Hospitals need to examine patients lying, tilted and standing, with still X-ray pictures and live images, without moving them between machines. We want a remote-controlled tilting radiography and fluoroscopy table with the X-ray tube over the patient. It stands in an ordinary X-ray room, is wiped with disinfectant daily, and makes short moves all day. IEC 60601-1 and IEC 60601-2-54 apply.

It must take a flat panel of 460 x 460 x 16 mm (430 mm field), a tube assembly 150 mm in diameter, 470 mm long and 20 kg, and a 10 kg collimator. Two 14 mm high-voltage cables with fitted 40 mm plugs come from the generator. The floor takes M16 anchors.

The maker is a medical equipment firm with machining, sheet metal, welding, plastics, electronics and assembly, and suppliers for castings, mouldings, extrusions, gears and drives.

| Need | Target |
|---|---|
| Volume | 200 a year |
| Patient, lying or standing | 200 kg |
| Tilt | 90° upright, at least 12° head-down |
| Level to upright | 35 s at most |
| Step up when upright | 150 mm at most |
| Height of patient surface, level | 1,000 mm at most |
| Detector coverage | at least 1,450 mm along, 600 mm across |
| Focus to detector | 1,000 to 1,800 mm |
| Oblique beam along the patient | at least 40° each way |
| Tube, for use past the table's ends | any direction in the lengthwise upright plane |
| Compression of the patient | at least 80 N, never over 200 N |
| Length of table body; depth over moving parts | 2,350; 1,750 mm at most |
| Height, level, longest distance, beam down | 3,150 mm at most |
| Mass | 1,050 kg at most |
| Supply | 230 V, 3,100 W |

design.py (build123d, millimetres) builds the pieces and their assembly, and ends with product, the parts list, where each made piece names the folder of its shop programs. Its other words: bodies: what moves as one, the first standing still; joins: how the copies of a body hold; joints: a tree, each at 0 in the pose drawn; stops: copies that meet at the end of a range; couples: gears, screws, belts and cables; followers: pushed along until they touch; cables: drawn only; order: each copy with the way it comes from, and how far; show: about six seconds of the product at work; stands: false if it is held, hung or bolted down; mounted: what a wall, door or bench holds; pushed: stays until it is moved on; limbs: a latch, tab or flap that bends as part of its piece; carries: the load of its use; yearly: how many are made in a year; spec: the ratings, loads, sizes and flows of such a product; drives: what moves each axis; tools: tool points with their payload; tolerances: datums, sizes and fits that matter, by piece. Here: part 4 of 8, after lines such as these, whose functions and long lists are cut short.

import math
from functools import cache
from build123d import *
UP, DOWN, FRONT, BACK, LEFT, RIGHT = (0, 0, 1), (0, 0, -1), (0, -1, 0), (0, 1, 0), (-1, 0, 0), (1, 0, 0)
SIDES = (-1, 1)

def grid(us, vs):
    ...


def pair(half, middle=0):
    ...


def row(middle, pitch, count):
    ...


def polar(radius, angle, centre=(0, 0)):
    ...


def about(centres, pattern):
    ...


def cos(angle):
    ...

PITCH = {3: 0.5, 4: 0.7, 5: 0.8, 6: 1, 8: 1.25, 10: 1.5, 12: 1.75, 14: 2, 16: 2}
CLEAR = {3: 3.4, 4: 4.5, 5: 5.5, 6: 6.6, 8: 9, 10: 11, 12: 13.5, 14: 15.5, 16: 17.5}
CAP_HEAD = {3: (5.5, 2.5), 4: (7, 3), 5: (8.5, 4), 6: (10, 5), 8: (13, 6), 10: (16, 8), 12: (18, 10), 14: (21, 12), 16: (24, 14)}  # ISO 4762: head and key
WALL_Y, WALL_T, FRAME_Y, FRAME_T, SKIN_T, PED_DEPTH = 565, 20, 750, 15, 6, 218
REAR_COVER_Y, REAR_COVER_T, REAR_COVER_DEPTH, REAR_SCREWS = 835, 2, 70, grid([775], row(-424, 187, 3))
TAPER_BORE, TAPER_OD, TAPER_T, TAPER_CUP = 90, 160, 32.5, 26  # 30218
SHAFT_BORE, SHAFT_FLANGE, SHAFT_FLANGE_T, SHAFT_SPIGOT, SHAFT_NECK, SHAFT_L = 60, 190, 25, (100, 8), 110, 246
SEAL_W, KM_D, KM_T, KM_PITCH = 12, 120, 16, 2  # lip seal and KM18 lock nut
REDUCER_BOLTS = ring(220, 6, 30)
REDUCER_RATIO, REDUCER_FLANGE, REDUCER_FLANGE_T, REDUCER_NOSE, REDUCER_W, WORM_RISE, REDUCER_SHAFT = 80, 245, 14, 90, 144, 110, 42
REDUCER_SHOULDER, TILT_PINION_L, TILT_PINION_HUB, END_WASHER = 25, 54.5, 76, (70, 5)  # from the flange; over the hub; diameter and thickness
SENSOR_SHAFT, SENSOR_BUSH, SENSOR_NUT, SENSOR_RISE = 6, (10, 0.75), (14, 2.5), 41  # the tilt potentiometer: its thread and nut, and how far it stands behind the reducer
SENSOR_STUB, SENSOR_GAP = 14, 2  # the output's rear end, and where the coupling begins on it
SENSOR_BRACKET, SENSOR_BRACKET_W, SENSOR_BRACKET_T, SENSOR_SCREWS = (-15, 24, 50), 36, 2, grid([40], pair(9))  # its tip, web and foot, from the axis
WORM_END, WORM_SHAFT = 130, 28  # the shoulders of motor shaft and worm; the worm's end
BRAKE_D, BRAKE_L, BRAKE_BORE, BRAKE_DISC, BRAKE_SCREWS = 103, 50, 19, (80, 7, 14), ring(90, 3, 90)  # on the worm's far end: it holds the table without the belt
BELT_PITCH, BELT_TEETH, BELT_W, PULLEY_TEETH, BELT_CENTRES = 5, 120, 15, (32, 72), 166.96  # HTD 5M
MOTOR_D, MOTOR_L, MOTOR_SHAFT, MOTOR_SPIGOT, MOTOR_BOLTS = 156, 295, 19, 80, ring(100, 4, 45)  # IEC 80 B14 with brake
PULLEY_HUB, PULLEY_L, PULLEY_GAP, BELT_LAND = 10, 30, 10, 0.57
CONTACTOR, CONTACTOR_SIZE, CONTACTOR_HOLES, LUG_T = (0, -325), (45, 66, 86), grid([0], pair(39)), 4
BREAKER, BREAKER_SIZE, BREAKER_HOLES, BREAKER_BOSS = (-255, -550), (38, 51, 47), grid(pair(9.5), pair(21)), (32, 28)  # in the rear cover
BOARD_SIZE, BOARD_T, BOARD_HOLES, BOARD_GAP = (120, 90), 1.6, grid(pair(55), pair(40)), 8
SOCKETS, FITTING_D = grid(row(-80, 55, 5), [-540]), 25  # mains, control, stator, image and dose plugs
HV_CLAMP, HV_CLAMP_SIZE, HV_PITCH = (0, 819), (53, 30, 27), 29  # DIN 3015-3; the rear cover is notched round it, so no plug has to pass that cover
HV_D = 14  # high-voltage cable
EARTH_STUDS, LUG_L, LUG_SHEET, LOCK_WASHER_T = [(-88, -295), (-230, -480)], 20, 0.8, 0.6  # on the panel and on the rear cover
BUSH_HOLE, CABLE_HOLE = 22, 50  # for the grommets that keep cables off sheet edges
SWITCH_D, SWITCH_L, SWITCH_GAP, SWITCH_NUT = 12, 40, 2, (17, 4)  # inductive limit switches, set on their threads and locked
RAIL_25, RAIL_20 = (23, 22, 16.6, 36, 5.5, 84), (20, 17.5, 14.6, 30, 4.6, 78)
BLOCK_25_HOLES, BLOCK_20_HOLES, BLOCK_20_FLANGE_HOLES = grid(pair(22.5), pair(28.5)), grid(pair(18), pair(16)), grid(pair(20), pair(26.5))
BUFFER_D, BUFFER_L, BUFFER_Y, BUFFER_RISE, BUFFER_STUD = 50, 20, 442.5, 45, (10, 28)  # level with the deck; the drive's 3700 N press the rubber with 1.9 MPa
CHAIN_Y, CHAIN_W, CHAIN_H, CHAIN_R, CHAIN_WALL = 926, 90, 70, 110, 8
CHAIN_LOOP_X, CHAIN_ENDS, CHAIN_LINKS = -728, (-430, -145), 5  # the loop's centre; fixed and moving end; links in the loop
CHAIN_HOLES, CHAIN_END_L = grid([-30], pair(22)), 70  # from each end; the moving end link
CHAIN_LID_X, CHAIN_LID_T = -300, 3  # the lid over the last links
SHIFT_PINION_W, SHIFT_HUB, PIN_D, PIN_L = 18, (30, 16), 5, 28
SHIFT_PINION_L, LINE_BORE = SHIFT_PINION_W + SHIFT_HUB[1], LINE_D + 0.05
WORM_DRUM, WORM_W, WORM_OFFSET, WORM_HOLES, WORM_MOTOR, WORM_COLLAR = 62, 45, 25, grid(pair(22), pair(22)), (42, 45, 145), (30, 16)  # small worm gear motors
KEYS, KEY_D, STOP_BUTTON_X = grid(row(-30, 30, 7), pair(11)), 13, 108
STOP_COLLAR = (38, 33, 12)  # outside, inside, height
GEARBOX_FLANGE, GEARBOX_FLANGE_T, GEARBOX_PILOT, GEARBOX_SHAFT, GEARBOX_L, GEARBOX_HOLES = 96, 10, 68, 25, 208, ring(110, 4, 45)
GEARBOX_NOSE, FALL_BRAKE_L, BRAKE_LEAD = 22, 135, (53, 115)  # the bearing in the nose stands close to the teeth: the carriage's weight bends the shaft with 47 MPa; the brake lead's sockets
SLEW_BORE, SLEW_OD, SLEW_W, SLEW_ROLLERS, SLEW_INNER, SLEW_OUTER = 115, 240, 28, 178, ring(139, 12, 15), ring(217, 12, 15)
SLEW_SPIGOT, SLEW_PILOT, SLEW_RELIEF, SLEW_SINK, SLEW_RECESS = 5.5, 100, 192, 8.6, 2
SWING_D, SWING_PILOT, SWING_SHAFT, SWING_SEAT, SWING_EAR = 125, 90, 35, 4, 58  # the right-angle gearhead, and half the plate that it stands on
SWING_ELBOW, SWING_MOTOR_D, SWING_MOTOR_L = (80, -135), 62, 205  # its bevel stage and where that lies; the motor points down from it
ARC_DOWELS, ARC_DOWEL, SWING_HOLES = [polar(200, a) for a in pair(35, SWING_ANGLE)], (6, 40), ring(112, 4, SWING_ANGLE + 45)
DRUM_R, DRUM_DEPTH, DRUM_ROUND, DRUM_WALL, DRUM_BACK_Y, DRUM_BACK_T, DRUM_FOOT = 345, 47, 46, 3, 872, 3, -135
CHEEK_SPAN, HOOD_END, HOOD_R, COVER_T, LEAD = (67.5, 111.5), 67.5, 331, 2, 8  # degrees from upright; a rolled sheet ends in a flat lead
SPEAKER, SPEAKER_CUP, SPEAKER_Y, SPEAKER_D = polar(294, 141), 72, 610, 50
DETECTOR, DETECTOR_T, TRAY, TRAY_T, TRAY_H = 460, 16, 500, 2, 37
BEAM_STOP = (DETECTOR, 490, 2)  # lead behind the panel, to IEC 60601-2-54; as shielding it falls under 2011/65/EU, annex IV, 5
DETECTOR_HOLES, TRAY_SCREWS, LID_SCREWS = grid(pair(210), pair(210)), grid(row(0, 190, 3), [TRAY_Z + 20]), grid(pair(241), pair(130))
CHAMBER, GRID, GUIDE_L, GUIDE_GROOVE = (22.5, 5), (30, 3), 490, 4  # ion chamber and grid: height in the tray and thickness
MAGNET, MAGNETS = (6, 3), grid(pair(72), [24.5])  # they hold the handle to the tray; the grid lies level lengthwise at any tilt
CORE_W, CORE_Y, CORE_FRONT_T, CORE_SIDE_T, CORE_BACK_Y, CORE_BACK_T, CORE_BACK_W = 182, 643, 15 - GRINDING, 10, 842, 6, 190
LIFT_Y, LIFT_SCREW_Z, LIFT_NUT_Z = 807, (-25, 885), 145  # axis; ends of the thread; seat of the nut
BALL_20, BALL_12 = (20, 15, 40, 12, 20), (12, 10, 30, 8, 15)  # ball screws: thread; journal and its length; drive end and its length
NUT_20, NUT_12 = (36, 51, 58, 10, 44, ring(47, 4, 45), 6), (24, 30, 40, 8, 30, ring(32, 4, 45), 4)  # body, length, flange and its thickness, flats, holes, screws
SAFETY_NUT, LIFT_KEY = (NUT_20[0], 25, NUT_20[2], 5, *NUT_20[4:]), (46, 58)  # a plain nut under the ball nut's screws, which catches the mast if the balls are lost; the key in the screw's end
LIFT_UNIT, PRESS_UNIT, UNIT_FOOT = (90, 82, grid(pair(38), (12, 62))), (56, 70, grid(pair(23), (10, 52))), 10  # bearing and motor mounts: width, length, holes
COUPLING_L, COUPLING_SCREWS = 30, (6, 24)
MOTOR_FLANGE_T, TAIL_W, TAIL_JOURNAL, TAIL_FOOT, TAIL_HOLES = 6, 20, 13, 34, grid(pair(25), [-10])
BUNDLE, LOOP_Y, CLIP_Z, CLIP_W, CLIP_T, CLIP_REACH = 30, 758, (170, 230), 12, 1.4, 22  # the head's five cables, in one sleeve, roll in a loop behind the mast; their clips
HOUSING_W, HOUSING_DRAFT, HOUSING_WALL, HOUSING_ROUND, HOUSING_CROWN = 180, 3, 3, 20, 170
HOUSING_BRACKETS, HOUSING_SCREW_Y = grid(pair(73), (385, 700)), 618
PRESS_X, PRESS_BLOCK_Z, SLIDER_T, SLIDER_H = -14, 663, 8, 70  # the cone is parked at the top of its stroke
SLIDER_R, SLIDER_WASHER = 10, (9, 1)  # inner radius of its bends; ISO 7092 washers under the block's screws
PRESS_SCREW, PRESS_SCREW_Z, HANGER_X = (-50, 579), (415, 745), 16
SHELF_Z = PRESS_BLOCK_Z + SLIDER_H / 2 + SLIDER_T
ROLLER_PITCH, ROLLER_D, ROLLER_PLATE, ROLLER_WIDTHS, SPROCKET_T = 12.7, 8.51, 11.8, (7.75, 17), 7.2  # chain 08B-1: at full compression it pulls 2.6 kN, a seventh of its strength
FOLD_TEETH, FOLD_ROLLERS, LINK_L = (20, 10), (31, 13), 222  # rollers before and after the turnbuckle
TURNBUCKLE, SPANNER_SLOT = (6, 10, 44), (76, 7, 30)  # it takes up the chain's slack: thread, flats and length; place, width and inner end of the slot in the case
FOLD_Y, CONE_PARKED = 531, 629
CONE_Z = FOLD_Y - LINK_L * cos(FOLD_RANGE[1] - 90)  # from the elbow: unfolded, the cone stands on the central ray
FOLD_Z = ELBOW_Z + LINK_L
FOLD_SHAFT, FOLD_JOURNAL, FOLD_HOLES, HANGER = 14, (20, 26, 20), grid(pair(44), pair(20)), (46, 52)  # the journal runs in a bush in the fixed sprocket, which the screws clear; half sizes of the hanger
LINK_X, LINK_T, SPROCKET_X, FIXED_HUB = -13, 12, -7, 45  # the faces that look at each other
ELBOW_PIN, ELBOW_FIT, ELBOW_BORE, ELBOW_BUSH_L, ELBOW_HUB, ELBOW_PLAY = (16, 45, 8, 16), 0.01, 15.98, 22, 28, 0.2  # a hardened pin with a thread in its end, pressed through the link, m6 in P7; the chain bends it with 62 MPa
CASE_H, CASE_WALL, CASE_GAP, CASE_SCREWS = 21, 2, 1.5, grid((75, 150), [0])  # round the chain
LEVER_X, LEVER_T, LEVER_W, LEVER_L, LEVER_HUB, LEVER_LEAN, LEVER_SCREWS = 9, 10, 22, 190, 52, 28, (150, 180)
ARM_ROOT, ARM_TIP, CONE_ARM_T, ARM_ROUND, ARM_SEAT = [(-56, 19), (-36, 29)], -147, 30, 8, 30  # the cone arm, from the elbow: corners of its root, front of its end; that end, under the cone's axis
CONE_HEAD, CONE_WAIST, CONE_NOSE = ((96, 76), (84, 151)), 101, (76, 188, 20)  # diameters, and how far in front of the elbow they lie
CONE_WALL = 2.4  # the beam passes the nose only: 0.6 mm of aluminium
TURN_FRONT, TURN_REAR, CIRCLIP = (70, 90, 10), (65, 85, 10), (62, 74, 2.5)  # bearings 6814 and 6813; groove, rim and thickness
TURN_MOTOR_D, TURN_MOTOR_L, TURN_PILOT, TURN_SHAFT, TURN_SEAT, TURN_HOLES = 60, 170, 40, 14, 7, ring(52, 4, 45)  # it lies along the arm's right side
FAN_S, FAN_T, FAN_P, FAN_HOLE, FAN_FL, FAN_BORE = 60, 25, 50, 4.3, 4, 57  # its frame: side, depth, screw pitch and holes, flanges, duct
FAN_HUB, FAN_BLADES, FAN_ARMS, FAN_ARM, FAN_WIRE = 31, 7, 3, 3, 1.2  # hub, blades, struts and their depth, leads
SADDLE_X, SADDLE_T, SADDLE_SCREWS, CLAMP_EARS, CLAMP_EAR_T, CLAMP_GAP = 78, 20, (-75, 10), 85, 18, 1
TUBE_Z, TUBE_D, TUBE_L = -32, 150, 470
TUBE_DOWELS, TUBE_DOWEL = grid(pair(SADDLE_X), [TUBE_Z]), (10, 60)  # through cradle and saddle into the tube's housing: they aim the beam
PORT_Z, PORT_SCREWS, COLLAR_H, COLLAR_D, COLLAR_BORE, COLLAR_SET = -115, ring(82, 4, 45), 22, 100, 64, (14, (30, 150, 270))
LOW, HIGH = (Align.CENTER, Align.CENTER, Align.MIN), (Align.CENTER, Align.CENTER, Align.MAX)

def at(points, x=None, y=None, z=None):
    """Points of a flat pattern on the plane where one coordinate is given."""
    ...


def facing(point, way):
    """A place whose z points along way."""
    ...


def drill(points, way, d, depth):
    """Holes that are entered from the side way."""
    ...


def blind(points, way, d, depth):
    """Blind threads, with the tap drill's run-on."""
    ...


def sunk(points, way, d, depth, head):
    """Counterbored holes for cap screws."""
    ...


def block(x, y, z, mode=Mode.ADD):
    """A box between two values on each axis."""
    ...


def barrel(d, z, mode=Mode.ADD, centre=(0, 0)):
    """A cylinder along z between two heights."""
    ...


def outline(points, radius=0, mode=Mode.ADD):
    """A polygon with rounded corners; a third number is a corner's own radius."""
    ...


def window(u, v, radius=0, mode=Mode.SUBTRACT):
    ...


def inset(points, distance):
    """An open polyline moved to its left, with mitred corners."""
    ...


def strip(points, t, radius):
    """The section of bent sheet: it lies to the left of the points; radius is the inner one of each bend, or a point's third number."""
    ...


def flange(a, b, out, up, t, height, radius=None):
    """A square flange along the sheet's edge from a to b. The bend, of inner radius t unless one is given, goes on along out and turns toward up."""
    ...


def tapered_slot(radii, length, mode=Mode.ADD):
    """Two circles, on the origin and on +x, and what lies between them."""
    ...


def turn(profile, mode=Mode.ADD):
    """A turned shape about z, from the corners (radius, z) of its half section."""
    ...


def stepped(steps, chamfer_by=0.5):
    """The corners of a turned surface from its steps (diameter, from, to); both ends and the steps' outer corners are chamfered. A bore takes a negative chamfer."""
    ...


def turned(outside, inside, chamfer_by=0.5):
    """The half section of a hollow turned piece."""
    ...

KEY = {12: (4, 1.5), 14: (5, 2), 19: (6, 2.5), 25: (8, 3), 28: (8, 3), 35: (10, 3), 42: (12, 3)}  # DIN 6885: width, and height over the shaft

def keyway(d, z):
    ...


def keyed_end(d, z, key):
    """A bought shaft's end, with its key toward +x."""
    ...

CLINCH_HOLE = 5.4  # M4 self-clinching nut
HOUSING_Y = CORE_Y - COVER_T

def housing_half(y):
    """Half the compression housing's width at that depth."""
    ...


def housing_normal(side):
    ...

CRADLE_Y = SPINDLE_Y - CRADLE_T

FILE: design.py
def make_tube_saddle():
    ear, (low, high) = CLAMP_EARS + 8, [z - TUBE_Z for z in SADDLE_SCREWS]
    with BuildPart() as saddle:
        with BuildSketch(Plane.YZ):
            outline([(CLAMP_GAP / 2, -ear), (CLAMP_EAR_T + 6, -ear, 10), (CRADLE_Y, low - 12), (CRADLE_Y, high + 12), (CLAMP_EAR_T + 6, ear, 10), (CLAMP_GAP / 2, ear)])
            Circle(TUBE_D / 2, mode=Mode.SUBTRACT)
        extrude(amount=SADDLE_T / 2, both=True)
        blind(at(grid([0], (low, high)), y=CRADLE_Y), BACK, 8, 20)
        drill([(0, CRADLE_Y, 0)], BACK, TUBE_DOWEL[0], CRADLE_Y)
        blind(at(grid([0], pair(CLAMP_EARS)), y=CLAMP_GAP / 2), FRONT, 6, 17)
    return saddle.part


def make_tube_clamp():
    with BuildPart() as clamp:
        with BuildSketch(Plane.YZ):
            Circle(TUBE_D / 2 + 5)
            window(pair(CLAMP_EAR_T), pair(CLAMP_EARS + 8), 3, Mode.ADD)
            Circle(TUBE_D / 2, mode=Mode.SUBTRACT)
            window((-CLAMP_GAP / 2, TUBE_D), pair(TUBE_D))
        extrude(amount=SADDLE_T / 2, both=True)
        drill(at(grid([0], pair(CLAMP_EARS)), y=-CLAMP_GAP / 2), BACK, CLEAR[6], CLAMP_EAR_T)
    return clamp.part


def make_collimator_collar():
    deep, angles = COLLAR_SET
    with BuildPart() as collar:
        turn(turned([(COLLAR_D, -COLLAR_H, 0)], [(COLLAR_BORE, -COLLAR_H, 0)]))
        sunk(at(PORT_SCREWS, z=-COLLAR_H), DOWN, 6, COLLAR_H, 10)
        for a in angles:
            drill([(*polar(COLLAR_D / 2, a), -deep)], (*polar(1, a), 0), 6, COLLAR_D / 2)
    return collar.part


# ======== Compression unit

SLIDER_Y = CORE_Y - RAIL_20[3]
SLIDER_SCREWS = about([(PRESS_X, PRESS_BLOCK_Z)], [(x, z) for z, x in BLOCK_20_HOLES])
FOLD_SCREWS = about([(FOLD_Y, FOLD_Z)], [(y, z) for z, y in FOLD_HOLES])


def make_press_slider():
    t, r, (x, y), (low, high) = SLIDER_T, SLIDER_R, PRESS_SCREW, pair(SLIDER_H / 2, PRESS_BLOCK_Z)
    bend, (front, rear), (foot, top) = SLIDER_Y - t - r, pair(HANGER[0], FOLD_Y), pair(HANGER[1], FOLD_Z)
    with BuildPart() as slider:
        block((x - 22, HANGER_X - r), (SLIDER_Y - t, SLIDER_Y), (low, high - r))
        flange((x - 22, SLIDER_Y, high - r), (x + 22, SLIDER_Y, high - r), UP, FRONT, t, SLIDER_Y - y + 22, r)  # shelf for the ball nut
        flange((HANGER_X - r, SLIDER_Y, low), (HANGER_X - r, SLIDER_Y, high - r), RIGHT, FRONT, t, r + 2 * t, r)
        with BuildSketch(Plane.YZ.offset(HANGER_X)):  # hanger for the fold gear motor
            outline([(bend, high - r), (bend - 35, high - r, 20), (front, top, 20), (front, foot, 20), (rear, foot, 20), (rear, low, 12), (bend, low)])
        extrude(amount=t)
        drill(at(SLIDER_SCREWS, y=SLIDER_Y), BACK, CLEAR[5], t)
        drill([(x, y, SHELF_Z)], UP, NUT_12[0] + 0.5, t)
        drill(at(about([PRESS_SCREW], NUT_12[5]), z=SHELF_Z), UP, NUT_12[6], t)
        drill([(HANGER_X, FOLD_Y, FOLD_Z)], LEFT, FOLD_SHAFT + 10, t)
        drill(at(FOLD_SCREWS, x=HANGER_X), LEFT, CLEAR[5], t)
    return slider.part


def sprocket_radius(teeth):
    return ROLLER_PITCH / 2 / math.sin(math.pi / teeth)


def case_radii(grow):
    """Round the chain, at the shoulder and at the elbow."""
    return [sprocket_radius(teeth) + ROLLER_PLATE / 2 + CASE_GAP + grow for teeth in FOLD_TEETH]


def make_fold_link():
    with BuildPart() as link:  # it lies along +x, and is the chain case's back
        with BuildSketch():
            tapered_slot(case_radii(CASE_WALL), LINK_L)
        extrude(amount=LINK_T)
        for points, d in (([(0, 0)], FOLD_SHAFT), ([(LINK_L, 0)], ELBOW_BORE), (CASE_SCREWS, 4)):
            drill(at(points, z=0), DOWN, d, LINK_T)
        keyway(FOLD_SHAFT, (0, LINK_T))  # DIN 6885
    return link.part


def make_chain_case():
    with BuildPart() as case:
        for grow, high, mode in ((CASE_WALL, CASE_H, Mode.ADD), (0, CASE_H - CASE_WALL, Mode.SUBTRACT)):
            with BuildSketch():
                tapered_slot(case_radii(grow), LINK_L)
            extrude(amount=high, mode=mode)
        for radius, x in zip(case_radii(-2.5), (0, LINK_L)):  # the sprockets go in through these
            barrel(2 * radius, (0, CASE_H), Mode.SUBTRACT, (x, 0))
        for point in CASE_SCREWS:
            barrel(10, (0, CASE_H), centre=point)
        drill(at(CASE_SCREWS, z=0), DOWN, CLEAR[4], CASE_H)
        place, wide, reach = SPANNER_SLOT
        block(pair(wide / 2, place), (-LINK_L, -reach), (0, CASE_H), Mode.SUBTRACT)
    return case.part


def make_fold_lever():
    with BuildPart() as lever:  # it lies along +x; the elbow's sprocket is welded into it
        with BuildSketch():
            Circle(LEVER_HUB / 2)
            window((0, LEVER_L), pair(LEVER_W / 2), 3, Mode.ADD)
        extrude(amount=LEVER_T)
        drill([(0, 0, 0)], DOWN, ELBOW_HUB, LEVER_T)
        drill(at(grid(LEVER_SCREWS, [0]), z=0), DOWN, 5, LEVER_T)
    return lever.part


ARM_END = CONE_Z - ARM_SEAT
ARM_SIDE = [(ARM_TIP, ARM_END), *ARM_ROOT, (-CONE_HEAD[0][1], ARM_END)]


def arm_side():
    with BuildSketch(Plane.YZ) as side:
        outline(ARM_SIDE)
    return side.sketch


def lever_bed():
    """The pocket in which the lever lies, open toward the elbow."""
    with BuildSketch(Plane(Rot(LEVER_LEAN, 0, 0) * Plane.YZ.offset(LEVER_X).location)) as bed:
        window(pair(LEVER_W / 2 + 0.2), (LEVER_HUB, LEVER_L + 0.5), 3, Mode.ADD)
    return bed.sketch


def make_cone_arm():
    with BuildPart() as arm:  # about the elbow, as parked
        extrude(arm_side(), amount=CONE_ARM_T / 2, both=True)
        fillet([e for e in arm.edges() if abs(e.center().X) > 1 and e.length > ARM_END / 2], ARM_ROUND)
        extrude(lever_bed(), amount=CONE_ARM_T, mode=Mode.SUBTRACT)
        drill(at([polar(z, 90 + LEVER_LEAN) for z in LEVER_SCREWS], x=-CONE_ARM_T / 2), LEFT, CLEAR[5], CONE_ARM_T)
    return arm.part


def cone_section(wall):
    """The cone's outside or inside; it is open at the back."""
    ((base, rear), (crown, front)), (tip, end, rounded) = CONE_HEAD, CONE_NOSE
    return [(0, rear), (base / 2 - wall, rear), (base / 2 - wall, CONE_WAIST), (crown / 2 - wall, front), (tip / 2 - wall, end - wall, rounded - wall), (0, end - wall)]


def cone_socket(wall):
    """The arm is glued into it, at the side of the beam's way."""
    with BuildSketch(Plane.XZ.offset(ARM_SEAT - wall)) as socket:
        window(pair(CONE_ARM_T / 2 + 0.1 + wall), (0, 0.1 + wall - ARM_TIP), ARM_ROUND + wall, Mode.ADD)
    return socket.sketch


def make_cone():
    with BuildPart() as cone:
        turn(cone_section(0))
        with BuildPart(mode=Mode.SUBTRACT):
            turn(cone_section(CONE_WALL))
            extrude(cone_socket(CONE_WALL), amount=CONE_Z, mode=Mode.SUBTRACT)
        extrude(cone_socket(0), amount=CONE_Z, mode=Mode.SUBTRACT)
    return cone.part


def housing_wall(y):
    """The housing's inner face, from a bracket's screw."""
    return housing_half(y) - HOUSING_WALL - HOUSING_BRACKETS[-1][0]


def make_housing_bracket():
    y, t = HOUSING_SCREW_Y, COVER_T
    with BuildPart() as bracket:
        with BuildSketch():
            strip([(housing_wall(y - 10), y - 10 - HOUSING_Y), (housing_wall(HOUSING_Y), 0), (-9, 0)], t, t)
        extrude(amount=12, both=True)
        drill([(0, 0, 0)], BACK, CLEAR[5], t)
        drill([(housing_wall(y), y - HOUSING_Y, 0)], housing_normal(1), CLINCH_HOLE, t + 1)
    return bracket.part


# ======== Bought parts: fasteners

CAP, BUTTON, FLUSH, GRUB = "ISO4762", "ISO7380", "ISO10642", "ISO4026"
BUTTON_HEAD = {3: (5.7, 1.65, 2), 4: (7.6, 2.2, 2.5), 5: (9.5, 2.75, 3), 6: (10.5, 3.3, 4), 8: (14, 4.4, 5), 10: (17.5, 5.5, 6), 12: (21, 6.6, 8)}  # diameter, height, key


@cache
def make_screw(kind, d, length):
    r, tip = d / 2, 0.6 * PITCH[d]
    shank = [(r, tip - length), (r - tip, -length), (0, -length)]
    if kind == CAP:
        (head, key), top = CAP_HEAD[d], d
        section = [(0, d), (head / 2 - 0.1 * d, d), (head / 2, 0.9 * d), (head / 2, 0), (r, 0)]
    elif kind == BUTTON:
        head, top, key = BUTTON_HEAD[d]
        section = [(0, top), (0.7 * key, top), (head / 2, 0.5 * top, 0.4 * top), (head / 2, 0), (r, 0)]
    elif kind == FLUSH:
        key, top, section = BUTTON_HEAD[d][2], 0, [(0, 0), (1.12 * d, 0), (r, -0.62 * d)]
    else:
        key, top, section = r, 0, [(0, 0), (r, 0)]
    with BuildPart() as screw:
        turn(section + shank)
        with BuildSketch(Plane.XY.offset(top)):
            RegularPolygon(key / 2, 6, major_radius=False)
        extrude(amount=-0.35 * d, mode=Mode.SUBTRACT)
    return screw.part


def hexagon(flats, z):
    with BuildSketch(Plane.XY.offset(z[0])) as section:
        RegularPolygon(flats / 2, 6, major_radius=False)
    extrude(section.sketch, amount=z[1] - z[0])


def make_nut(d, flats, high):
    with BuildPart() as nut:
        hexagon(flats, (0, high))
        barrel(d, (0, high), Mode.SUBTRACT)
    return nut.part


def make_sleeve(bore, *steps):
    """A washer, spacer, bush, seal or ring, from its steps (diameter, from, to)."""
    with BuildPart() as sleeve:
        for d, a, b in steps:
            barrel(d, (a, b))
        barrel(bore, (steps[0][1], steps[-1][2]), Mode.SUBTRACT)
    return sleeve.part


def make_standoff(d, flats, long, stud):
    with BuildPart() as standoff:
        hexagon(flats, (0, long))
        barrel(d, (-stud, 0))
        barrel(d, (long - min(2 * d, long - 1), long), Mode.SUBTRACT)
    return standoff.part


def make_cable_bush(sheet, hole=BUSH_HOLE, wall=2):
    return make_sleeve(hole - 2 * wall, (hole + 0.6, -sheet, 0), (hole + 4, 0, 1.5))


def make_cable_clip():
    """A P-clip on z = 0, with its screw on the origin and the cables along y."""
    r = BUNDLE / 2 + CLIP_T
    with BuildPart() as clip:
        block((-CLIP_REACH, CLIP_W / 2), pair(CLIP_W / 2), (0, 2 * CLIP_T))
        with Locations(facing((-CLIP_REACH, 0, r), BACK)):
            barrel(2 * r, pair(CLIP_W / 2))
            barrel(BUNDLE, pair(CLIP_W / 2), Mode.SUBTRACT)
        barrel(5.3, (0, 2 * CLIP_T), Mode.SUBTRACT)
    return clip.part


def make_twin_clamp():
    wide, deep, high = HV_CLAMP_SIZE
    with BuildPart() as clamp:
        Box(wide, deep, high, align=LOW)
        drill(at(grid(pair(HV_PITCH / 2), [high / 2]), y=deep / 2), BACK, HV_D, deep)
        barrel(CLEAR[8], (0, high), Mode.SUBTRACT)
    return clamp.part


def make_dowel(d, length):
    with BuildPart() as dowel:  # ISO 2338
        turn([(0, 0), *stepped([(d, 0, length)], d / 10), (0, length)])
    return dowel.part


def make_elbow_pin():
    d, long, thread, deep = ELBOW_PIN
    with BuildPart() as pin:  # ISO 8735, m6
        turn([(0, 0), *stepped([(d + ELBOW_FIT, 0, long)], 1), (0, long)])
        drill([(0, 0, long)], UP, thread, deep)
    return pin.part


def make_magnet():
    with BuildPart() as magnet:
        barrel(MAGNET[0], (0, MAGNET[1]))
    return magnet.part


def lift_key(mode=Mode.ADD):
    wide, over = KEY[BALL_20[3]]
    with BuildSketch(Plane.YZ.offset(BALL_20[3] / 2 + over)) as key:
        with Locations((0, sum(LIFT_KEY) / 2)):
            SlotOverall(LIFT_KEY[1] - LIFT_KEY[0], wide, rotation=90)
    extrude(key.sketch, amount=-wide, mode=mode)


def make_lift_key():
    with BuildPart() as key:
        lift_key()
    return key.part


def make_stud(d, length):
    with BuildPart() as stud:
        turn([(0, 0), (d / 2, 0), (d / 2, length - 0.6), (d / 2 - 0.6, length), (0, length)])
    return stud.part


def make_ring_terminal():
    with BuildPart() as lug:
        barrel(10, (0, LUG_SHEET))
        block((0, LUG_L - 8), pair(2.5), (0, LUG_SHEET))
        with Locations(facing((LUG_L, 0, 2.8), LEFT)):
            barrel(5.6, (0, 9))
            barrel(4, (0, 7), Mode.SUBTRACT)
        barrel(5.3, (0, LUG_SHEET), Mode.SUBTRACT)
    return lug.part


def make_spring_pin():
    with BuildPart() as pin:
        add(make_sleeve(PIN_D - 2, (PIN_D, -PIN_L / 2, PIN_L / 2)))
        block((0, PIN_D), pair(0.3), pair(PIN_L), Mode.SUBTRACT)
    return pin.part


def make_circlip():
    groove, outer, t = CIRCLIP
    with BuildPart() as clip:
        add(make_sleeve(groove, (outer, 0, t)))
        block((0, outer), pair(3), (0, t), Mode.SUBTRACT)
    return clip.part


def make_lock_nut(bore, d, high):
    with BuildPart() as nut:
        add(make_sleeve(bore, (d, 0, high)))
        with PolarLocations(d / 2, 4):
            Box(d / 15, d / 10, 2 * high, mode=Mode.SUBTRACT)
    return nut.part


# ======== Bought parts: bearings and guides

def make_taper_cup():
    with BuildPart() as cup:
        turn([(66.3, 0), (TAPER_OD / 2 - 2, 0), (TAPER_OD / 2, 2), (TAPER_OD / 2, TAPER_CUP), (73.8, TAPER_CUP)])
    return cup.part


def make_taper_cone():
    bore = TAPER_BORE / 2
    with BuildPart() as cone:
        turn([(bore, 2.5), (54, 2.5), (54, 6), (67.4, 4), (73.7, TAPER_CUP), (61, 29), (61, TAPER_T), (bore + 2, TAPER_T), (bore, TAPER_T - 2)])
    return cone.part


def make_shaft_seal():
    lip, rim = SHAFT_NECK / 2, TAPER_OD / 2
    with BuildPart() as seal:
        turn([(lip + 4, 0), (rim, 0), (rim, SEAL_W), (rim - 3, SEAL_W), (rim - 3, 3), (lip + 6, 3), (lip + 4, 10), (lip + 1, 10), (lip, 8)])
    return seal.part


def make_bearing_ring(bore, outer, wide, outside, track=None):
    r, v, play = (track or (bore + outer) / 2) / 2, min(wide / 4, (outer - bore) / 8), 0.05 * outside
    back = (outer if outside else bore) / 2
    with BuildPart() as race:
        turn([(back, 0), (back, wide), (r + play, wide), (r + play, wide / 2 + v), (r + play + v, wide / 2), (r + play, wide / 2 - v), (r + play, 0)])
    return race.part


def make_slew_outer_ring():
    with BuildPart() as race:
        add(make_bearing_ring(SLEW_BORE, SLEW_OD, SLEW_W, True, SLEW_ROLLERS))
        drill(at(SLEW_OUTER, z=SLEW_W), UP, CLEAR[8], SLEW_W)
        drill(at(SLEW_OUTER, z=SLEW_W), UP, 14, SLEW_SINK)
    return race.part


def make_slew_inner_ring():
    with BuildPart() as race:
        add(make_bearing_ring(SLEW_BORE, SLEW_OD, SLEW_W, False, SLEW_ROLLERS))
        drill(at(SLEW_INNER, z=SLEW_W), UP, 8, SLEW_W)
    return race.part


def rail_bar(size, length, play=0, mode=Mode.ADD):
    wide, high, waist = size[:3]
    half = [(wide / 2 + play, -play), (wide / 2 + play, 0.45 * high), (waist / 2 + play, 0.58 * high), (waist / 2 + play, 0.68 * high), (wide / 2 + play, 0.8 * high), (wide / 2 + play, high + play)]
    with BuildSketch(Plane.YZ.offset(-length / 2)) as section:
        outline(half + [(-y, z) for y, z in half[::-1]])
    extrude(section.sketch, amount=length, mode=mode)


def make_rail(size, length, holes, d, sink=None):
    """A profile rail along x: counterbored for screws of size d, or tapped from below."""
    with BuildPart() as rail:
        rail_bar(size, length)
        if sink:
            sunk(at(grid(holes, [0]), z=size[1]), UP, d, size[1], sink)
        else:
            drill(at(grid(holes, [0]), z=0), DOWN, d, 10)
    return rail.part


def make_rail_block(size, body, wide, flange_t, holes, d, deep):
    top, gap, long = size[3:]
    with BuildPart() as carriage:
        block(pair(long / 2), pair(body / 2 - 0.5), (gap, top - 1.5))  # end caps and seals
        block(pair(long / 2 - 13), pair(body / 2), (gap, top))
        block(pair(long / 2 - 13), pair(wide / 2), (top - flange_t, top))
        rail_bar(size, long, 0.05, Mode.SUBTRACT)
        drill(at(holes, z=top), UP, d, deep)
    return carriage.part


def make_ball_screw(size, length):
    """Its thread runs down from the shoulder on z = 0."""
    d, journal, journal_l, end, end_l = size
    with BuildPart() as screw:
        barrel(d, (-length, 0))
        barrel(journal, (-length - TAIL_JOURNAL * (size == BALL_20), journal_l))
        barrel(end, (0, journal_l + end_l))
        if size == BALL_20:
            lift_key(Mode.SUBTRACT)
    return screw.part


def make_ball_nut(screw, size):
    body, long, rim, rim_t, flats, holes, d = size
    with BuildPart() as nut:
        barrel(rim, (-rim_t, 0))
        block(pair(flats / 2), pair(rim), (-rim_t, 0), Mode.INTERSECT)
        barrel(body, (0, long - rim_t))
        barrel(screw[0] + 0.1, (-rim_t, long), Mode.SUBTRACT)
        drill(at(holes, z=0), UP, CLEAR[d], rim_t)
    return nut.part


def make_support_race(screw):
    return make_sleeve(screw[1], (screw[1] + 8, 0, 6), (screw[1] + 12, 6, screw[2] - 18), (screw[1] + 8, screw[2] - 18, screw[2] - 12))


def make_support_unit(unit, screw, motor, rise, d):
    """A ball screw's fixed bearing and motor flange; its foot faces +y, and has holes of size d."""
    (wide, long, holes), (flange_w, _, pilot, bolts, bolt), body = unit, motor, unit[0] - 3.6 * int(d) - 4
    with BuildPart() as housing:
        block(pair(wide / 2), (rise - UNIT_FOOT, rise), (0, long))
        block(pair(body / 2), (-body / 2, rise), (0.5, long))
        block(pair(flange_w / 2), (-flange_w / 2, rise), (long - 10, long))
        block(pair(body / 2 - 4), (-body, body / 2 - 4), (screw[2] - 12.5, long - 10), Mode.SUBTRACT)  # room for lock nut and coupling
        barrel(screw[1] + 8.1, (0, long), Mode.SUBTRACT)
        barrel(screw[1] + 12.1, (5.95, screw[2] - 17.95), Mode.SUBTRACT)
        barrel(pilot, (long - 11, long), Mode.SUBTRACT)
        drill(at(bolts, z=long), UP, bolt, 10)
        drill(at(holes, y=rise), BACK, d, UNIT_FOOT)
    return housing.part


def make_tail_block():
    rise = CORE_BACK_Y - LIFT_Y
    with BuildPart() as housing:
        block(pair(35), (rise - TAIL_FOOT, rise), (-TAIL_W, -0.5))
        block(pair(19), (-20, rise), (-TAIL_W, -0.5))
        barrel(BALL_20[1] + 8.1, (-TAIL_W, 0), Mode.SUBTRACT)
        drill(at(TAIL_HOLES, y=rise), BACK, CLEAR[6], rise)
    return housing.part


def make_coupling(bore):
    d = 2.5 * bore
    with BuildPart() as coupling:
        add(make_sleeve(bore, (d, 0, 0.35 * COUPLING_L), (d - 3, 0.35 * COUPLING_L, 0.65 * COUPLING_L), (d, 0.65 * COUPLING_L, COUPLING_L)))
        drill(at(grid([0], COUPLING_SCREWS), y=-d / 2), FRONT, 4, d / 2)
        if bore in KEY:
            keyway(bore, (0, COUPLING_L))
    return coupling.part


# ======== Bought parts: motors and gearing

BRAKE_AT = (WORM_END, WORM_RISE, -REDUCER_FLANGE_T - REDUCER_W / 2)
BRAKE_THREADS = at(about([BRAKE_AT[1:]], BRAKE_SCREWS), x=WORM_END)
REDUCER_BACK = -REDUCER_FLANGE_T - REDUCER_W
SENSOR_THREADS = at(SENSOR_SCREWS, z=REDUCER_BACK)


def make_reducer_case():
    middle, rear = -REDUCER_FLANGE_T - REDUCER_W / 2, REDUCER_BACK
    worm = facing((0, WORM_RISE, middle), RIGHT)
    with BuildPart() as case:
        barrel(REDUCER_NOSE, (0, WALL_T + 2))
        barrel(REDUCER_FLANGE, (-REDUCER_FLANGE_T, 0))
        barrel(190, (rear, 0))
        barrel(236, pair(45, middle))
        with Locations(worm):
            barrel(80, pair(WORM_END - 1))
            for x in row(0, 24, 9):  # cooling ribs
                barrel(96, pair(3, x))
            barrel(BRAKE_D, (WORM_END - 12, WORM_END))
            barrel(44, pair(50), Mode.SUBTRACT)
            barrel(30.1, pair(WORM_END), Mode.SUBTRACT)
        drill(BRAKE_THREADS, RIGHT, 5, 12)
        drill(SENSOR_THREADS, DOWN, 5, 10)
        barrel(186, pair(20.1, middle), Mode.SUBTRACT)
        barrel(REDUCER_SHAFT + 10.1, (rear + 10, REDUCER_SHOULDER), Mode.SUBTRACT)
        barrel(10, (rear, 0), Mode.SUBTRACT)
        drill(at(REDUCER_BOLTS, z=0), UP, 12, REDUCER_FLANGE_T)
    return case.part


def make_reducer_output():
    middle, rear, end = -REDUCER_FLANGE_T - REDUCER_W / 2, 11 - REDUCER_FLANGE_T - REDUCER_W, REDUCER_SHOULDER + TILT_PINION_L - 0.5
    with BuildPart() as output:  # worm wheel and shaft
        barrel(2 * WORM_RISE - 39, pair(20, middle))
        barrel(REDUCER_SHAFT + 10, (rear, REDUCER_SHOULDER))
        keyed_end(REDUCER_SHAFT, (0, end), (REDUCER_SHOULDER + 2, end - 2))
        drill([(0, 0, end)], UP, 16, 36)
        barrel(SENSOR_SHAFT, (REDUCER_BACK - SENSOR_STUB, rear))
    return output.part


def make_reducer_worm():
    with BuildPart() as worm:
        barrel(38, pair(49.9, -WORM_END))
        barrel(30, (-2 * WORM_END, 0))
        keyed_end(BRAKE_BORE, (-2 * WORM_END - 28, 0), (-2 * WORM_END - 26, -2 * WORM_END - 8))
        keyed_end(WORM_SHAFT, (0, PULLEY_GAP + PULLEY_L), (PULLEY_GAP, PULLEY_GAP + PULLEY_L - 2))
    return worm.part


def make_worm_brake():
    disc, near, far = BRAKE_DISC
    with BuildPart() as brake:  # flange, armature and coil
        add(make_sleeve(31, (BRAKE_D, 0, near), (BRAKE_D - 3, near, far + 6), (BRAKE_D, far + 6, BRAKE_L)))
        barrel(disc + 1, (near - 0.1, far + 0.1), Mode.SUBTRACT)
        drill(at(BRAKE_SCREWS, z=0), DOWN, CLEAR[5], BRAKE_L)
    return brake.part


def make_worm_brake_rotor():
    with BuildPart() as rotor:
        add(make_sleeve(BRAKE_BORE, BRAKE_DISC, (30, BRAKE_DISC[2], 27)))
        keyway(BRAKE_BORE, (0, 27))
    return rotor.part


def make_potentiometer():
    return make_sleeve(SENSOR_SHAFT + 0.05, (SENSOR_BUSH[0], -8, 0), (30, 0, 22))


def make_potentiometer_shaft():
    with BuildPart() as shaft:
        barrel(SENSOR_SHAFT, (-21, 20))
    return shaft.part


def make_tilt_motor():
    with BuildPart() as motor:
        barrel(MOTOR_SPIGOT, (0, 3))
        barrel(120, (-20, 0))
        barrel(MOTOR_D - 24, (-175, -14))
        with PolarLocations(MOTOR_D / 2 - 8, 24, 7.5):  # cooling ribs
            block(pair(7), pair(1.5), (-165, -25))
        barrel(MOTOR_D, (-MOTOR_L, -175))  # cowl over brake and fan
        fillet(motor.edges().group_by(Axis.Z)[0], 20)
        block((MOTOR_D / 2 - 20, MOTOR_D / 2 + 42), pair(45), (-140, -50))  # terminal box
        barrel(70.2, (-150.1, -39.9), Mode.SUBTRACT)
        barrel(20.1, (-MOTOR_L + 20, 3), Mode.SUBTRACT)
        drill(at(MOTOR_BOLTS, z=0), UP, 6, 12)
    return motor.part


def make_tilt_rotor():
    with BuildPart() as rotor:
        barrel(70, (-150, -40))
        barrel(20, (-MOTOR_L + 21, 0))
        keyed_end(MOTOR_SHAFT, (0, PULLEY_GAP + PULLEY_L), (PULLEY_GAP, PULLEY_GAP + PULLEY_L - 2))
    return rotor.part


def pitch_radius(teeth):
    return teeth * BELT_PITCH / (2 * math.pi)

def make_pulley(teeth, bore):
    r = pitch_radius(teeth) - BELT_LAND
    with BuildPart() as pulley:
        with BuildSketch(Plane.XY.offset(PULLEY_HUB)):
            Circle(r)
            with PolarLocations(r - 0.55, teeth):
                Circle(1.6, mode=Mode.SUBTRACT)
        extrude(amount=PULLEY_L - PULLEY_HUB)
        for z in (PULLEY_HUB, PULLEY_L - 1.5):
            barrel(2 * r + 5, (z, z + 1.5))
        barrel(bore + 16, (0, PULLEY_HUB))
        barrel(bore, (0, PULLEY_L), Mode.SUBTRACT)
        keyway(bore, (0, PULLEY_L))
        drill([(0, bore, PULLEY_HUB / 2)], BACK, 6, bore)
    return pulley.part


def make_belt():
    """The motor's pulley lies on the origin, the worm's on +x."""
    small, large = [pitch_radius(n) - BELT_LAND for n in PULLEY_TEETH]
    a = math.degrees(math.asin((large - small) / BELT_CENTRES))
    wrap, run = math.radians(90 - a) * (small + BELT_LAND), BELT_CENTRES * cos(a)

    def tooth(s):
        if s < wrap:
            return polar(small - 0.45, 180 - math.degrees(s / (small + BELT_LAND)))
        if s < wrap + run:
            return polar(s - wrap, a, polar(small - 0.45, 90 + a))
        return polar(large - 0.45, 90 + a - math.degrees((s - wrap - run) / (large + BELT_LAND)), (BELT_CENTRES, 0))

    with BuildPart() as belt:
        with BuildSketch(Plane.XY.offset(-BELT_W / 2)):
            tapered_slot((small + 1.7, large + 1.7), BELT_CENTRES)
            tapered_slot((small, large), BELT_CENTRES, Mode.SUBTRACT)
            half = [tooth(k * BELT_PITCH) for k in range(BELT_TEETH // 2 + 1)]
            with Locations(half + [(x, -y) for x, y in half[1:-1]]):
                Circle(1.4)
        extrude(amount=BELT_W)
    return belt.part


def travel_gearhead(side):
    """The planetary gearhead of the travel motor and of the fall brake; the socket of the brake lead lies to one side."""
    reach, depth = BRAKE_LEAD
    with BuildPart() as head:
        with BuildSketch():
            RectangleRounded(GEARBOX_FLANGE, GEARBOX_FLANGE, 8)
        extrude(amount=-GEARBOX_FLANGE_T)
        turn([(0, 0), (GEARBOX_PILOT / 2, 0), *stepped([(GEARBOX_PILOT, 0, GEARBOX_NOSE)], 1)[2:], (0, GEARBOX_NOSE)])
        barrel(90, (-85, 0))  # planetary stages
        block((0, side * (reach + 6)), pair(8), (-depth - 16, -depth))
        barrel(GEARBOX_SHAFT + 8.1, (-30.1, GEARBOX_NOSE), Mode.SUBTRACT)
        barrel(60.1, (-30.1, -14.9), Mode.SUBTRACT)
        drill(at(GEARBOX_HOLES, z=0), UP, CLEAR[8], GEARBOX_FLANGE_T)
        barrel(80, (-FALL_BRAKE_L, -80))  # brake
    return head.part


def make_servo_gear_motor():
    with BuildPart() as motor:
        add(travel_gearhead(-1))
        barrel(80, (-GEARBOX_L + 35, -FALL_BRAKE_L))  # motor
        barrel(70, (-GEARBOX_L, -FALL_BRAKE_L))  # encoder and driver
        block(pair(14), (-47, 0), (-GEARBOX_L + 40, -GEARBOX_L + 70))  # sockets
    return motor.part


def make_fall_brake():
    return travel_gearhead(1)


def make_turn_motor():
    with BuildPart() as motor:
        barrel(TURN_PILOT, (0, 3))
        barrel(TURN_MOTOR_D, (-75, 0))  # planetary stages
        barrel(TURN_MOTOR_D - 3, (30 - TURN_MOTOR_L, 0))  # motor and brake
        barrel(TURN_MOTOR_D - 8, (-TURN_MOTOR_L, 0))  # encoder and driver
        barrel(TURN_SHAFT + 8.1, (-30.1, 3), Mode.SUBTRACT)
        barrel(TURN_PILOT + 0.1, (-30.1, -14.9), Mode.SUBTRACT)
        drill(at(TURN_HOLES, z=0), UP, 5, 10)
    return motor.part


def make_angle_gear_motor():
    side, middle = SWING_ELBOW
    with BuildPart() as motor:
        barrel(SWING_PILOT, (0, SWING_SEAT - 1))
        barrel(SWING_D, (middle + side / 2, 0))  # planetary stages
        block(pair(side / 2), pair(side / 2), pair(side / 2, middle))  # bevel stage
        with Locations(facing((0, 0, middle), FRONT)):
            barrel(SWING_MOTOR_D, (0, SWING_MOTOR_L))  # motor, brake, encoder and driver
        block((-SWING_MOTOR_D / 2 - 7, 0), (25 - SWING_MOTOR_L, 55 - SWING_MOTOR_L), pair(14, middle))  # sockets
        barrel(SWING_SHAFT + 8.1, (-30.1, SWING_SEAT), Mode.SUBTRACT)
        barrel(60.1, (-30.1, -14.9), Mode.SUBTRACT)
        drill(at(SWING_HOLES, z=0), UP, 8, 22)
    return motor.part


def make_servo_output(shaft, seat, pinion_l, carrier=60):
    with BuildPart() as output:
        barrel(carrier, (-30, -15))
        barrel(shaft + 8, (-30, seat))
        keyed_end(shaft, (0, seat + pinion_l - 1), (seat + 1, seat + pinion_l - 2))
    return output.part


def make_screw_motor(size, screw):
    """A flanged motor whose shaft points down."""
    flange_w, long, pilot, bolts, bolt = size
    with BuildPart() as motor:
        Box(flange_w, flange_w, MOTOR_FLANGE_T, align=LOW)
        barrel(pilot, (-2, 0))
        barrel(0.9 * flange_w, (0, 0.35 * long))
        barrel(0.85 * flange_w, (0, long))
        barrel(screw[3] + 0.1, (-2, 20), Mode.SUBTRACT)
        barrel(screw[3] + 8.1, (9.95, 20.05), Mode.SUBTRACT)
        drill(at(bolts, z=0), DOWN, CLEAR[bolt], MOTOR_FLANGE_T)
    return motor.part


def make_screw_motor_shaft(screw):
    with BuildPart() as shaft:
        barrel(screw[3], (-20, 20))
        barrel(screw[3] + 8, (10, 20))
        if screw[3] in KEY:
            keyed_end(screw[3], (-20, 0), (-19, -5))
    return shaft.part


def make_worm_motor(holes):
    """A small worm gear motor: it is screwed on at z = 0, and its motor points along +x."""
    d, start, end = WORM_MOTOR
    with BuildPart() as motor:
        with BuildSketch():
            RectangleRounded(*[2 * v + 12 for v in holes[-1]], 6)
        extrude(amount=10)
        barrel(WORM_DRUM, (0, WORM_W))
        with Locations(facing((0, -WORM_OFFSET, WORM_W / 2), RIGHT)):
            barrel(24, (-14, start))
            barrel(d, (start, end))
        barrel(22.1, (0, WORM_W), Mode.SUBTRACT)
        barrel(44.1, pair(6.05, WORM_W / 2), Mode.SUBTRACT)
        drill(at(holes, z=0), DOWN, 5, 10)
    return motor.part


def make_shift_output():
    d, long = WORM_COLLAR
    with BuildPart() as output:  # a hollow shaft, with a collar for the cross pin
        add(make_sleeve(LINE_BORE, (22, 0.5, WORM_W / 2 - 6), (44, *pair(6, WORM_W / 2)), (22, WORM_W / 2 + 6, WORM_W + 0.5), (d, WORM_W + 0.5, WORM_W + long)))
        drill([(0, d / 2, WORM_W + long / 2)], BACK, PIN_D, d)
    return output.part


FOLD_SEAT = LINK_X - HANGER_X - SLIDER_T
FOLD_END = FOLD_SEAT - LINK_T + 0.3


def make_fold_output():
    with BuildPart() as output:
        barrel(22, (0, WORM_W - 0.5))
        barrel(44, pair(6, WORM_W / 2))
        barrel(FOLD_JOURNAL[0], (FOLD_SEAT, 0))
        keyed_end(FOLD_SHAFT, (FOLD_END, 0), (FOLD_END, FOLD_SEAT))
        drill([(0, 0, FOLD_END)], DOWN, 5, 12)
    return output.part


def make_sprocket(teeth, hub, long, bore):
    """Its teeth lie on z = 0, with a gap toward +x."""
    r, seat = sprocket_radius(teeth), ROLLER_D / 2 + 0.1
    with BuildPart() as sprocket:
        with BuildSketch():
            Circle(r + 2)
            with PolarLocations(r, teeth):
                Circle(seat, mode=Mode.SUBTRACT)
                Polygon(polar(seat, -110), polar(2 * seat, -32, polar(seat, -110)), polar(2 * seat, 32, polar(seat, 110)), polar(seat, 110), align=None, mode=Mode.SUBTRACT)
        extrude(amount=SPROCKET_T)
        barrel(hub, (0, long))
        barrel(bore, (0, long), Mode.SUBTRACT)
    return sprocket.part


CHAIN_LEAN = math.degrees(math.asin((sprocket_radius(FOLD_TEETH[0]) - sprocket_radius(FOLD_TEETH[1])) / LINK_L))
CHAIN_RUN = LINK_L * cos(CHAIN_LEAN) / ROLLER_PITCH
SPROCKET_TURNS = (90 - CHAIN_LEAN, 90 - CHAIN_LEAN + CHAIN_RUN * 360 / FOLD_TEETH[1])


def make_fold_chain():
    """The fixed sprocket lies on the origin, the elbow's on +x; the turnbuckle stays between them."""
    (many, few), (inner, outer), (thread, flats, long) = FOLD_TEETH, ROLLER_WIDTHS, TURNBUCKLE
    (large, small), wrap = [sprocket_radius(teeth) for teeth in FOLD_TEETH], few * (90 - CHAIN_LEAN) / 180
    whole = 2 * CHAIN_RUN + wrap + many * (90 + CHAIN_LEAN) / 180

    def roller(k):
        if k < CHAIN_RUN:
            return polar(k * ROLLER_PITCH, -CHAIN_LEAN, polar(large, SPROCKET_TURNS[0]))
        if k < CHAIN_RUN + wrap:
            return polar(small, SPROCKET_TURNS[1] - k * 360 / few, (LINK_L, 0))
        if k < 2 * CHAIN_RUN + wrap:
            return polar((k - CHAIN_RUN - wrap) * ROLLER_PITCH, 180 + CHAIN_LEAN, polar(small, CHAIN_LEAN - 90, (LINK_L, 0)))
        return polar(large, SPROCKET_TURNS[0] + (whole - k) * 360 / many)

    rollers = [roller(k) for k in (*range(FOLD_ROLLERS[0]), *[whole - n for n in range(FOLD_ROLLERS[1], 0, -1)])]
    near, far = [Vector(p) for p in rollers[FOLD_ROLLERS[0] - 1:FOLD_ROLLERS[0] + 1]]
    middle, half = facing((near + far) / 2, tuple((near - far).normalized())), (near - far).length / 2
    with BuildPart() as buckle:
        barrel(thread, pair(half))
        hexagon(flats, pair(long / 2))
    with BuildPart() as chain:
        with BuildSketch(Plane.XY.offset(inner / 2), Plane.XY.offset(-outer / 2)):
            for s, mode in ((1, Mode.ADD), (-1, Mode.SUBTRACT)):
                tapered_slot([r + s * ROLLER_PLATE / 2 for r in (large, small)], LINK_L, mode)
        extrude(amount=(outer - inner) / 2)
        with Locations(middle):
            barrel(2 * outer, pair(half - ROLLER_PLATE / 2), Mode.SUBTRACT)
            add(buckle.part)
        with Locations(rollers):
            Cylinder(ROLLER_D / 2, inner)
    return chain.part


def make_buffer():
    with BuildPart() as buffer:
        barrel(BUFFER_D, (0, BUFFER_L))
        barrel(BUFFER_STUD[0], (-BUFFER_STUD[1], 0))
    return buffer.part


def chain_line():
    """The drag chain's middle line, from its fixed end to its moving end."""
    loop = [polar(CHAIN_R, 270 - 180 * k / CHAIN_LINKS, (CHAIN_LOOP_X, 0)) for k in range(CHAIN_LINKS + 1)]
    return [(CHAIN_ENDS[0], -CHAIN_R), *loop, (CHAIN_ENDS[1], CHAIN_R)]


CHAIN_FOOT = at(about([(CHAIN_ENDS[0], 0)], CHAIN_HOLES), z=-CHAIN_R - CHAIN_H / 2)
CHAIN_END_T = CHAIN_Y - CHAIN_W / 2 - DRUM_BACK_Y - DRUM_BACK_T - 0.1


def make_drag_chain():
    line = chain_line()
    link = math.dist(*line[1:3])
    pivots = [(p, 36 * k) for k, p in enumerate(line[1:-1])] + [((x, z), 0) for end, z in (line[0], line[-1]) for x in range(round(CHAIN_LOOP_X + link), end - 40, round(link))]
    with BuildPart() as chain:
        for wall, mode in ((0, Mode.ADD), (CHAIN_WALL, Mode.SUBTRACT)):
            with BuildSketch(Plane.XZ):
                outline(inset(line, CHAIN_H / 2 - wall) + inset(line, wall - CHAIN_H / 2)[::-1])
            extrude(amount=CHAIN_W / 2 - wall, both=True, mode=mode)
        with BuildSketch(*[Plane.XZ.offset(s * CHAIN_W / 2) for s in SIDES]):  # joints between the links
            for point, angle in pivots:
                with Locations(Location(point, -angle)):
                    Rectangle(1.2, CHAIN_H + 10)
                    Circle(9)
        extrude(amount=0.8, both=True, mode=Mode.SUBTRACT)
        block((CHAIN_LID_X, CHAIN_ENDS[1]), pair(CHAIN_W / 2), (CHAIN_R + CHAIN_H / 2, CHAIN_R + CHAIN_H / 2 + CHAIN_LID_T))
        drill(CHAIN_FOOT, DOWN, 5, CHAIN_WALL)
    return chain.part


def make_chain_end():
    with BuildPart() as link:  # the steel bracket at the moving end, on z = 0
        block((-CHAIN_END_L, 0), pair(CHAIN_H / 2), (0, CHAIN_END_T))
        drill(at(CHAIN_HOLES, z=0), DOWN, 5, CHAIN_END_T)
    return link.part


# ======== Bought parts: electrics

def make_power_supply(size, holes, d):
    wide, high, deep = size
    with BuildPart() as supply:
        Box(wide, high, deep, align=LOW)
        block(pair(wide / 2 - 3), (high / 2 - 16, high), (deep / 2, deep), Mode.SUBTRACT)  # terminal ledge
        drill(at(holes, z=0), DOWN, d, 5)
    return supply.part


def make_switchgear(size, holes):
    """An inverter, contactor, chopper or fuse block, with a lug at each end."""
    wide, high, deep = size
    with BuildPart() as unit:
        Box(wide, high, deep - 20, align=LOW)
        Box(wide, high - 36, deep, align=LOW)  # the terminals lie on the two ledges
        Box(20, 2 * holes[1][1] + 12, LUG_T, align=LOW)
        drill(at(holes, z=0), DOWN, CLEAR[4], LUG_T)
    return unit.part


def make_breaker():
    """It lies behind the sheet, whose inner face is z = 0; its rocker looks through."""
    with BuildPart() as breaker:
        Box(*BREAKER_SIZE, align=HIGH)
        Box(*BREAKER_BOSS, REAR_COVER_T + 1, align=LOW)
        Wedge(BREAKER_BOSS[0] - 4, 5, BREAKER_BOSS[1] - 4, 0, 0, BREAKER_BOSS[0] - 4, 2, rotation=(90, 0, 0), align=(Align.CENTER, Align.MIN, Align.CENTER))
        drill(at(BREAKER_HOLES, z=0), UP, 3, 6)
    return breaker.part


def make_fan_frame():
    with BuildPart() as frame:
        with BuildSketch(Plane.XY, Plane.XY.offset(FAN_T - FAN_FL)):
            RectangleRounded(FAN_S, FAN_S, (FAN_S - FAN_P) * 0.42)
        extrude(amount=FAN_FL)
        with Locations((0, 0, FAN_T / 2)):
            Cylinder(FAN_S / 2 - 0.2, FAN_T)
            Cylinder(FAN_BORE / 2, FAN_T, mode=Mode.SUBTRACT)
        with Locations((0, 0, FAN_ARM / 2)):
            Cylinder(FAN_HUB / 2, FAN_ARM)  # motor's base, with the circuit board inside
        reach = (FAN_BORE + 1 - FAN_HUB) / 2 + 1
        for k in range(FAN_ARMS):
            with Locations(Location((0, 0, 0), (0, 0, 360 / FAN_ARMS * k - 90)) * Location((FAN_HUB / 2 - 1 + reach / 2, 0, FAN_ARM / 2))):
                Box(reach, 2 * FAN_WIRE + 1.4, FAN_ARM)
        with Locations(*[(x, y, FAN_T / 2) for x in (-FAN_P / 2, FAN_P / 2) for y in (-FAN_P / 2, FAN_P / 2)]):
            Cylinder(FAN_HOLE / 2, FAN_T, mode=Mode.SUBTRACT)
        with Locations((0, -FAN_HUB / 2 + 1 - FAN_S / 2, FAN_WIRE / 2)):
            Box(2 * FAN_WIRE + 0.1, FAN_S, FAN_WIRE + 0.1, mode=Mode.SUBTRACT)  # the leads' channel, out through the flange
    return frame.part


def make_fan_rotor():
    low, high = FAN_ARM + 0.4, FAN_T - 0.5
    tall, tip = high - low - 0.8, FAN_BORE / 2 - 0.012 * FAN_S - 0.1
    with BuildPart() as blade:
        for r, lean in ((FAN_HUB / 2 - 0.6, 48), (tip + 2, 28)):
            c, s = math.cos(math.radians(lean)), math.sin(math.radians(lean))
            half = tall / s / 2 * 0.94
            with BuildSketch(Plane((r, 0, (low + high) / 2), (0, c, s), (1, 0, 0))):
                with BuildLine():
                    ThreePointArc((-half, 0), (0, half * 0.14 + 0.5 + FAN_S / 150), (half, 0))
                    ThreePointArc((half, 0), (0, half * 0.14), (-half, 0))
                make_face()
        loft()
        with Locations((0, 0, (low + high) / 2)):
            Cylinder(tip, high - low, mode=Mode.INTERSECT)
    with BuildPart() as rotor:
        with Locations((0, 0, (low + high) / 2)):
            Cylinder(FAN_HUB / 2, high - low)
        fillet(rotor.edges().group_by(Axis.Z)[-1], FAN_HUB * 0.04)
        for k in range(FAN_BLADES):
            add(blade.part.rotate(Axis.Z, 360 / FAN_BLADES * k))
    return rotor.part


def make_fan_leads():
    start, end = -FAN_HUB / 2 + 0.9, -FAN_S / 2 - 12
    with BuildPart() as leads:
        with Locations(*[Location((x, (start + end) / 2, FAN_WIRE / 2), (90, 0, 0)) for x in (-FAN_WIRE / 2, FAN_WIRE / 2)]):
            Cylinder(FAN_WIRE / 2 - 0.02, start - end)
    return leads.part


def make_socket():
    with BuildPart() as socket:  # with an M25 thread
        barrel(FITTING_D, (-9, 0))
        hexagon(30, (0, 5))
        turn([(0, 5), (14, 5), (14, 22, 3), (0, 22)])
        barrel(20, (4, 22), Mode.SUBTRACT)
    return socket.part


def make_limit_switch():
    with BuildPart() as switch:
        barrel(SWITCH_D, (-SWITCH_L, 0))
    return switch.part


def make_key():
    with BuildPart() as key:
        Box(12, 12, 4, align=LOW)
        turn([(0, 4), (KEY_D / 2, 4), (KEY_D / 2, BOARD_GAP - 1), (2.5, BOARD_GAP, 12), (0, BOARD_GAP)])  # its crown touches the foil
    return key.part


def make_stop_head():
    with BuildPart() as head:
        turn([(0, 4.2), (6.5, 4.2), (6.5, 9.5), (15, 9.5, 1.5), (15, 18, 5), (0, 18)])
    return head.part


def make_stop_body():
    outside, inside, high = STOP_COLLAR
    with BuildPart() as body:  # with its sealed flange and protective collar
        turn([(0, -9.5), (8, -9.5), (8, 0), (outside / 2, 0), (outside / 2, high, 1), (inside / 2, high, 1), (inside / 2, 2), (10, 2), (10, 5, 1.2), (6.55, 5), (6.55, 0.2), (0, 0.2)])
    return body.part


def make_stop_contacts():
    with BuildPart() as contacts:
        block(pair(10), pair(10), (-15.5, -9.5))
        with GridLocations(8.8, 0, 2, 1):
            block(pair(4.25), pair(8.9), (-28, -15.5))
    return contacts.part


def make_speaker():
    r = SPEAKER_D / 2
    with BuildPart() as speaker:
        turn([(r - 3, 0), (r, 0), (r, -1.5), (r - 3, -1.5), (r - 5.5, -8.5), (r / 2, -8.5), (r / 2, -16), (0, -16), (0, -5), (9, -7), (r - 3, -1)])
    return speaker.part


# ======== Bought parts: imaging

def make_flat_panel():
    with BuildPart() as panel:
        with BuildSketch():
            RectangleRounded(DETECTOR, DETECTOR, 10)
        extrude(amount=DETECTOR_T)
        drill(at(DETECTOR_HOLES, z=0), DOWN, 4, 8)
    return panel.part


def make_beam_stop():
    with BuildPart() as sheet:
        Box(*BEAM_STOP, align=LOW)
        drill(at(DETECTOR_HOLES, z=0), DOWN, CLEAR[4], BEAM_STOP[2])
    return sheet.part


INSERT_BACK = TRAY / 2 - TRAY_T - 0.3


def make_insert_plate(t, front):
    """The grid or the ion chamber."""
    with BuildPart() as plate:
        block(pair(DETECTOR / 2 + GUIDE_GROOVE + 0.3), (-front, INSERT_BACK), (0, t))
    return plate.part
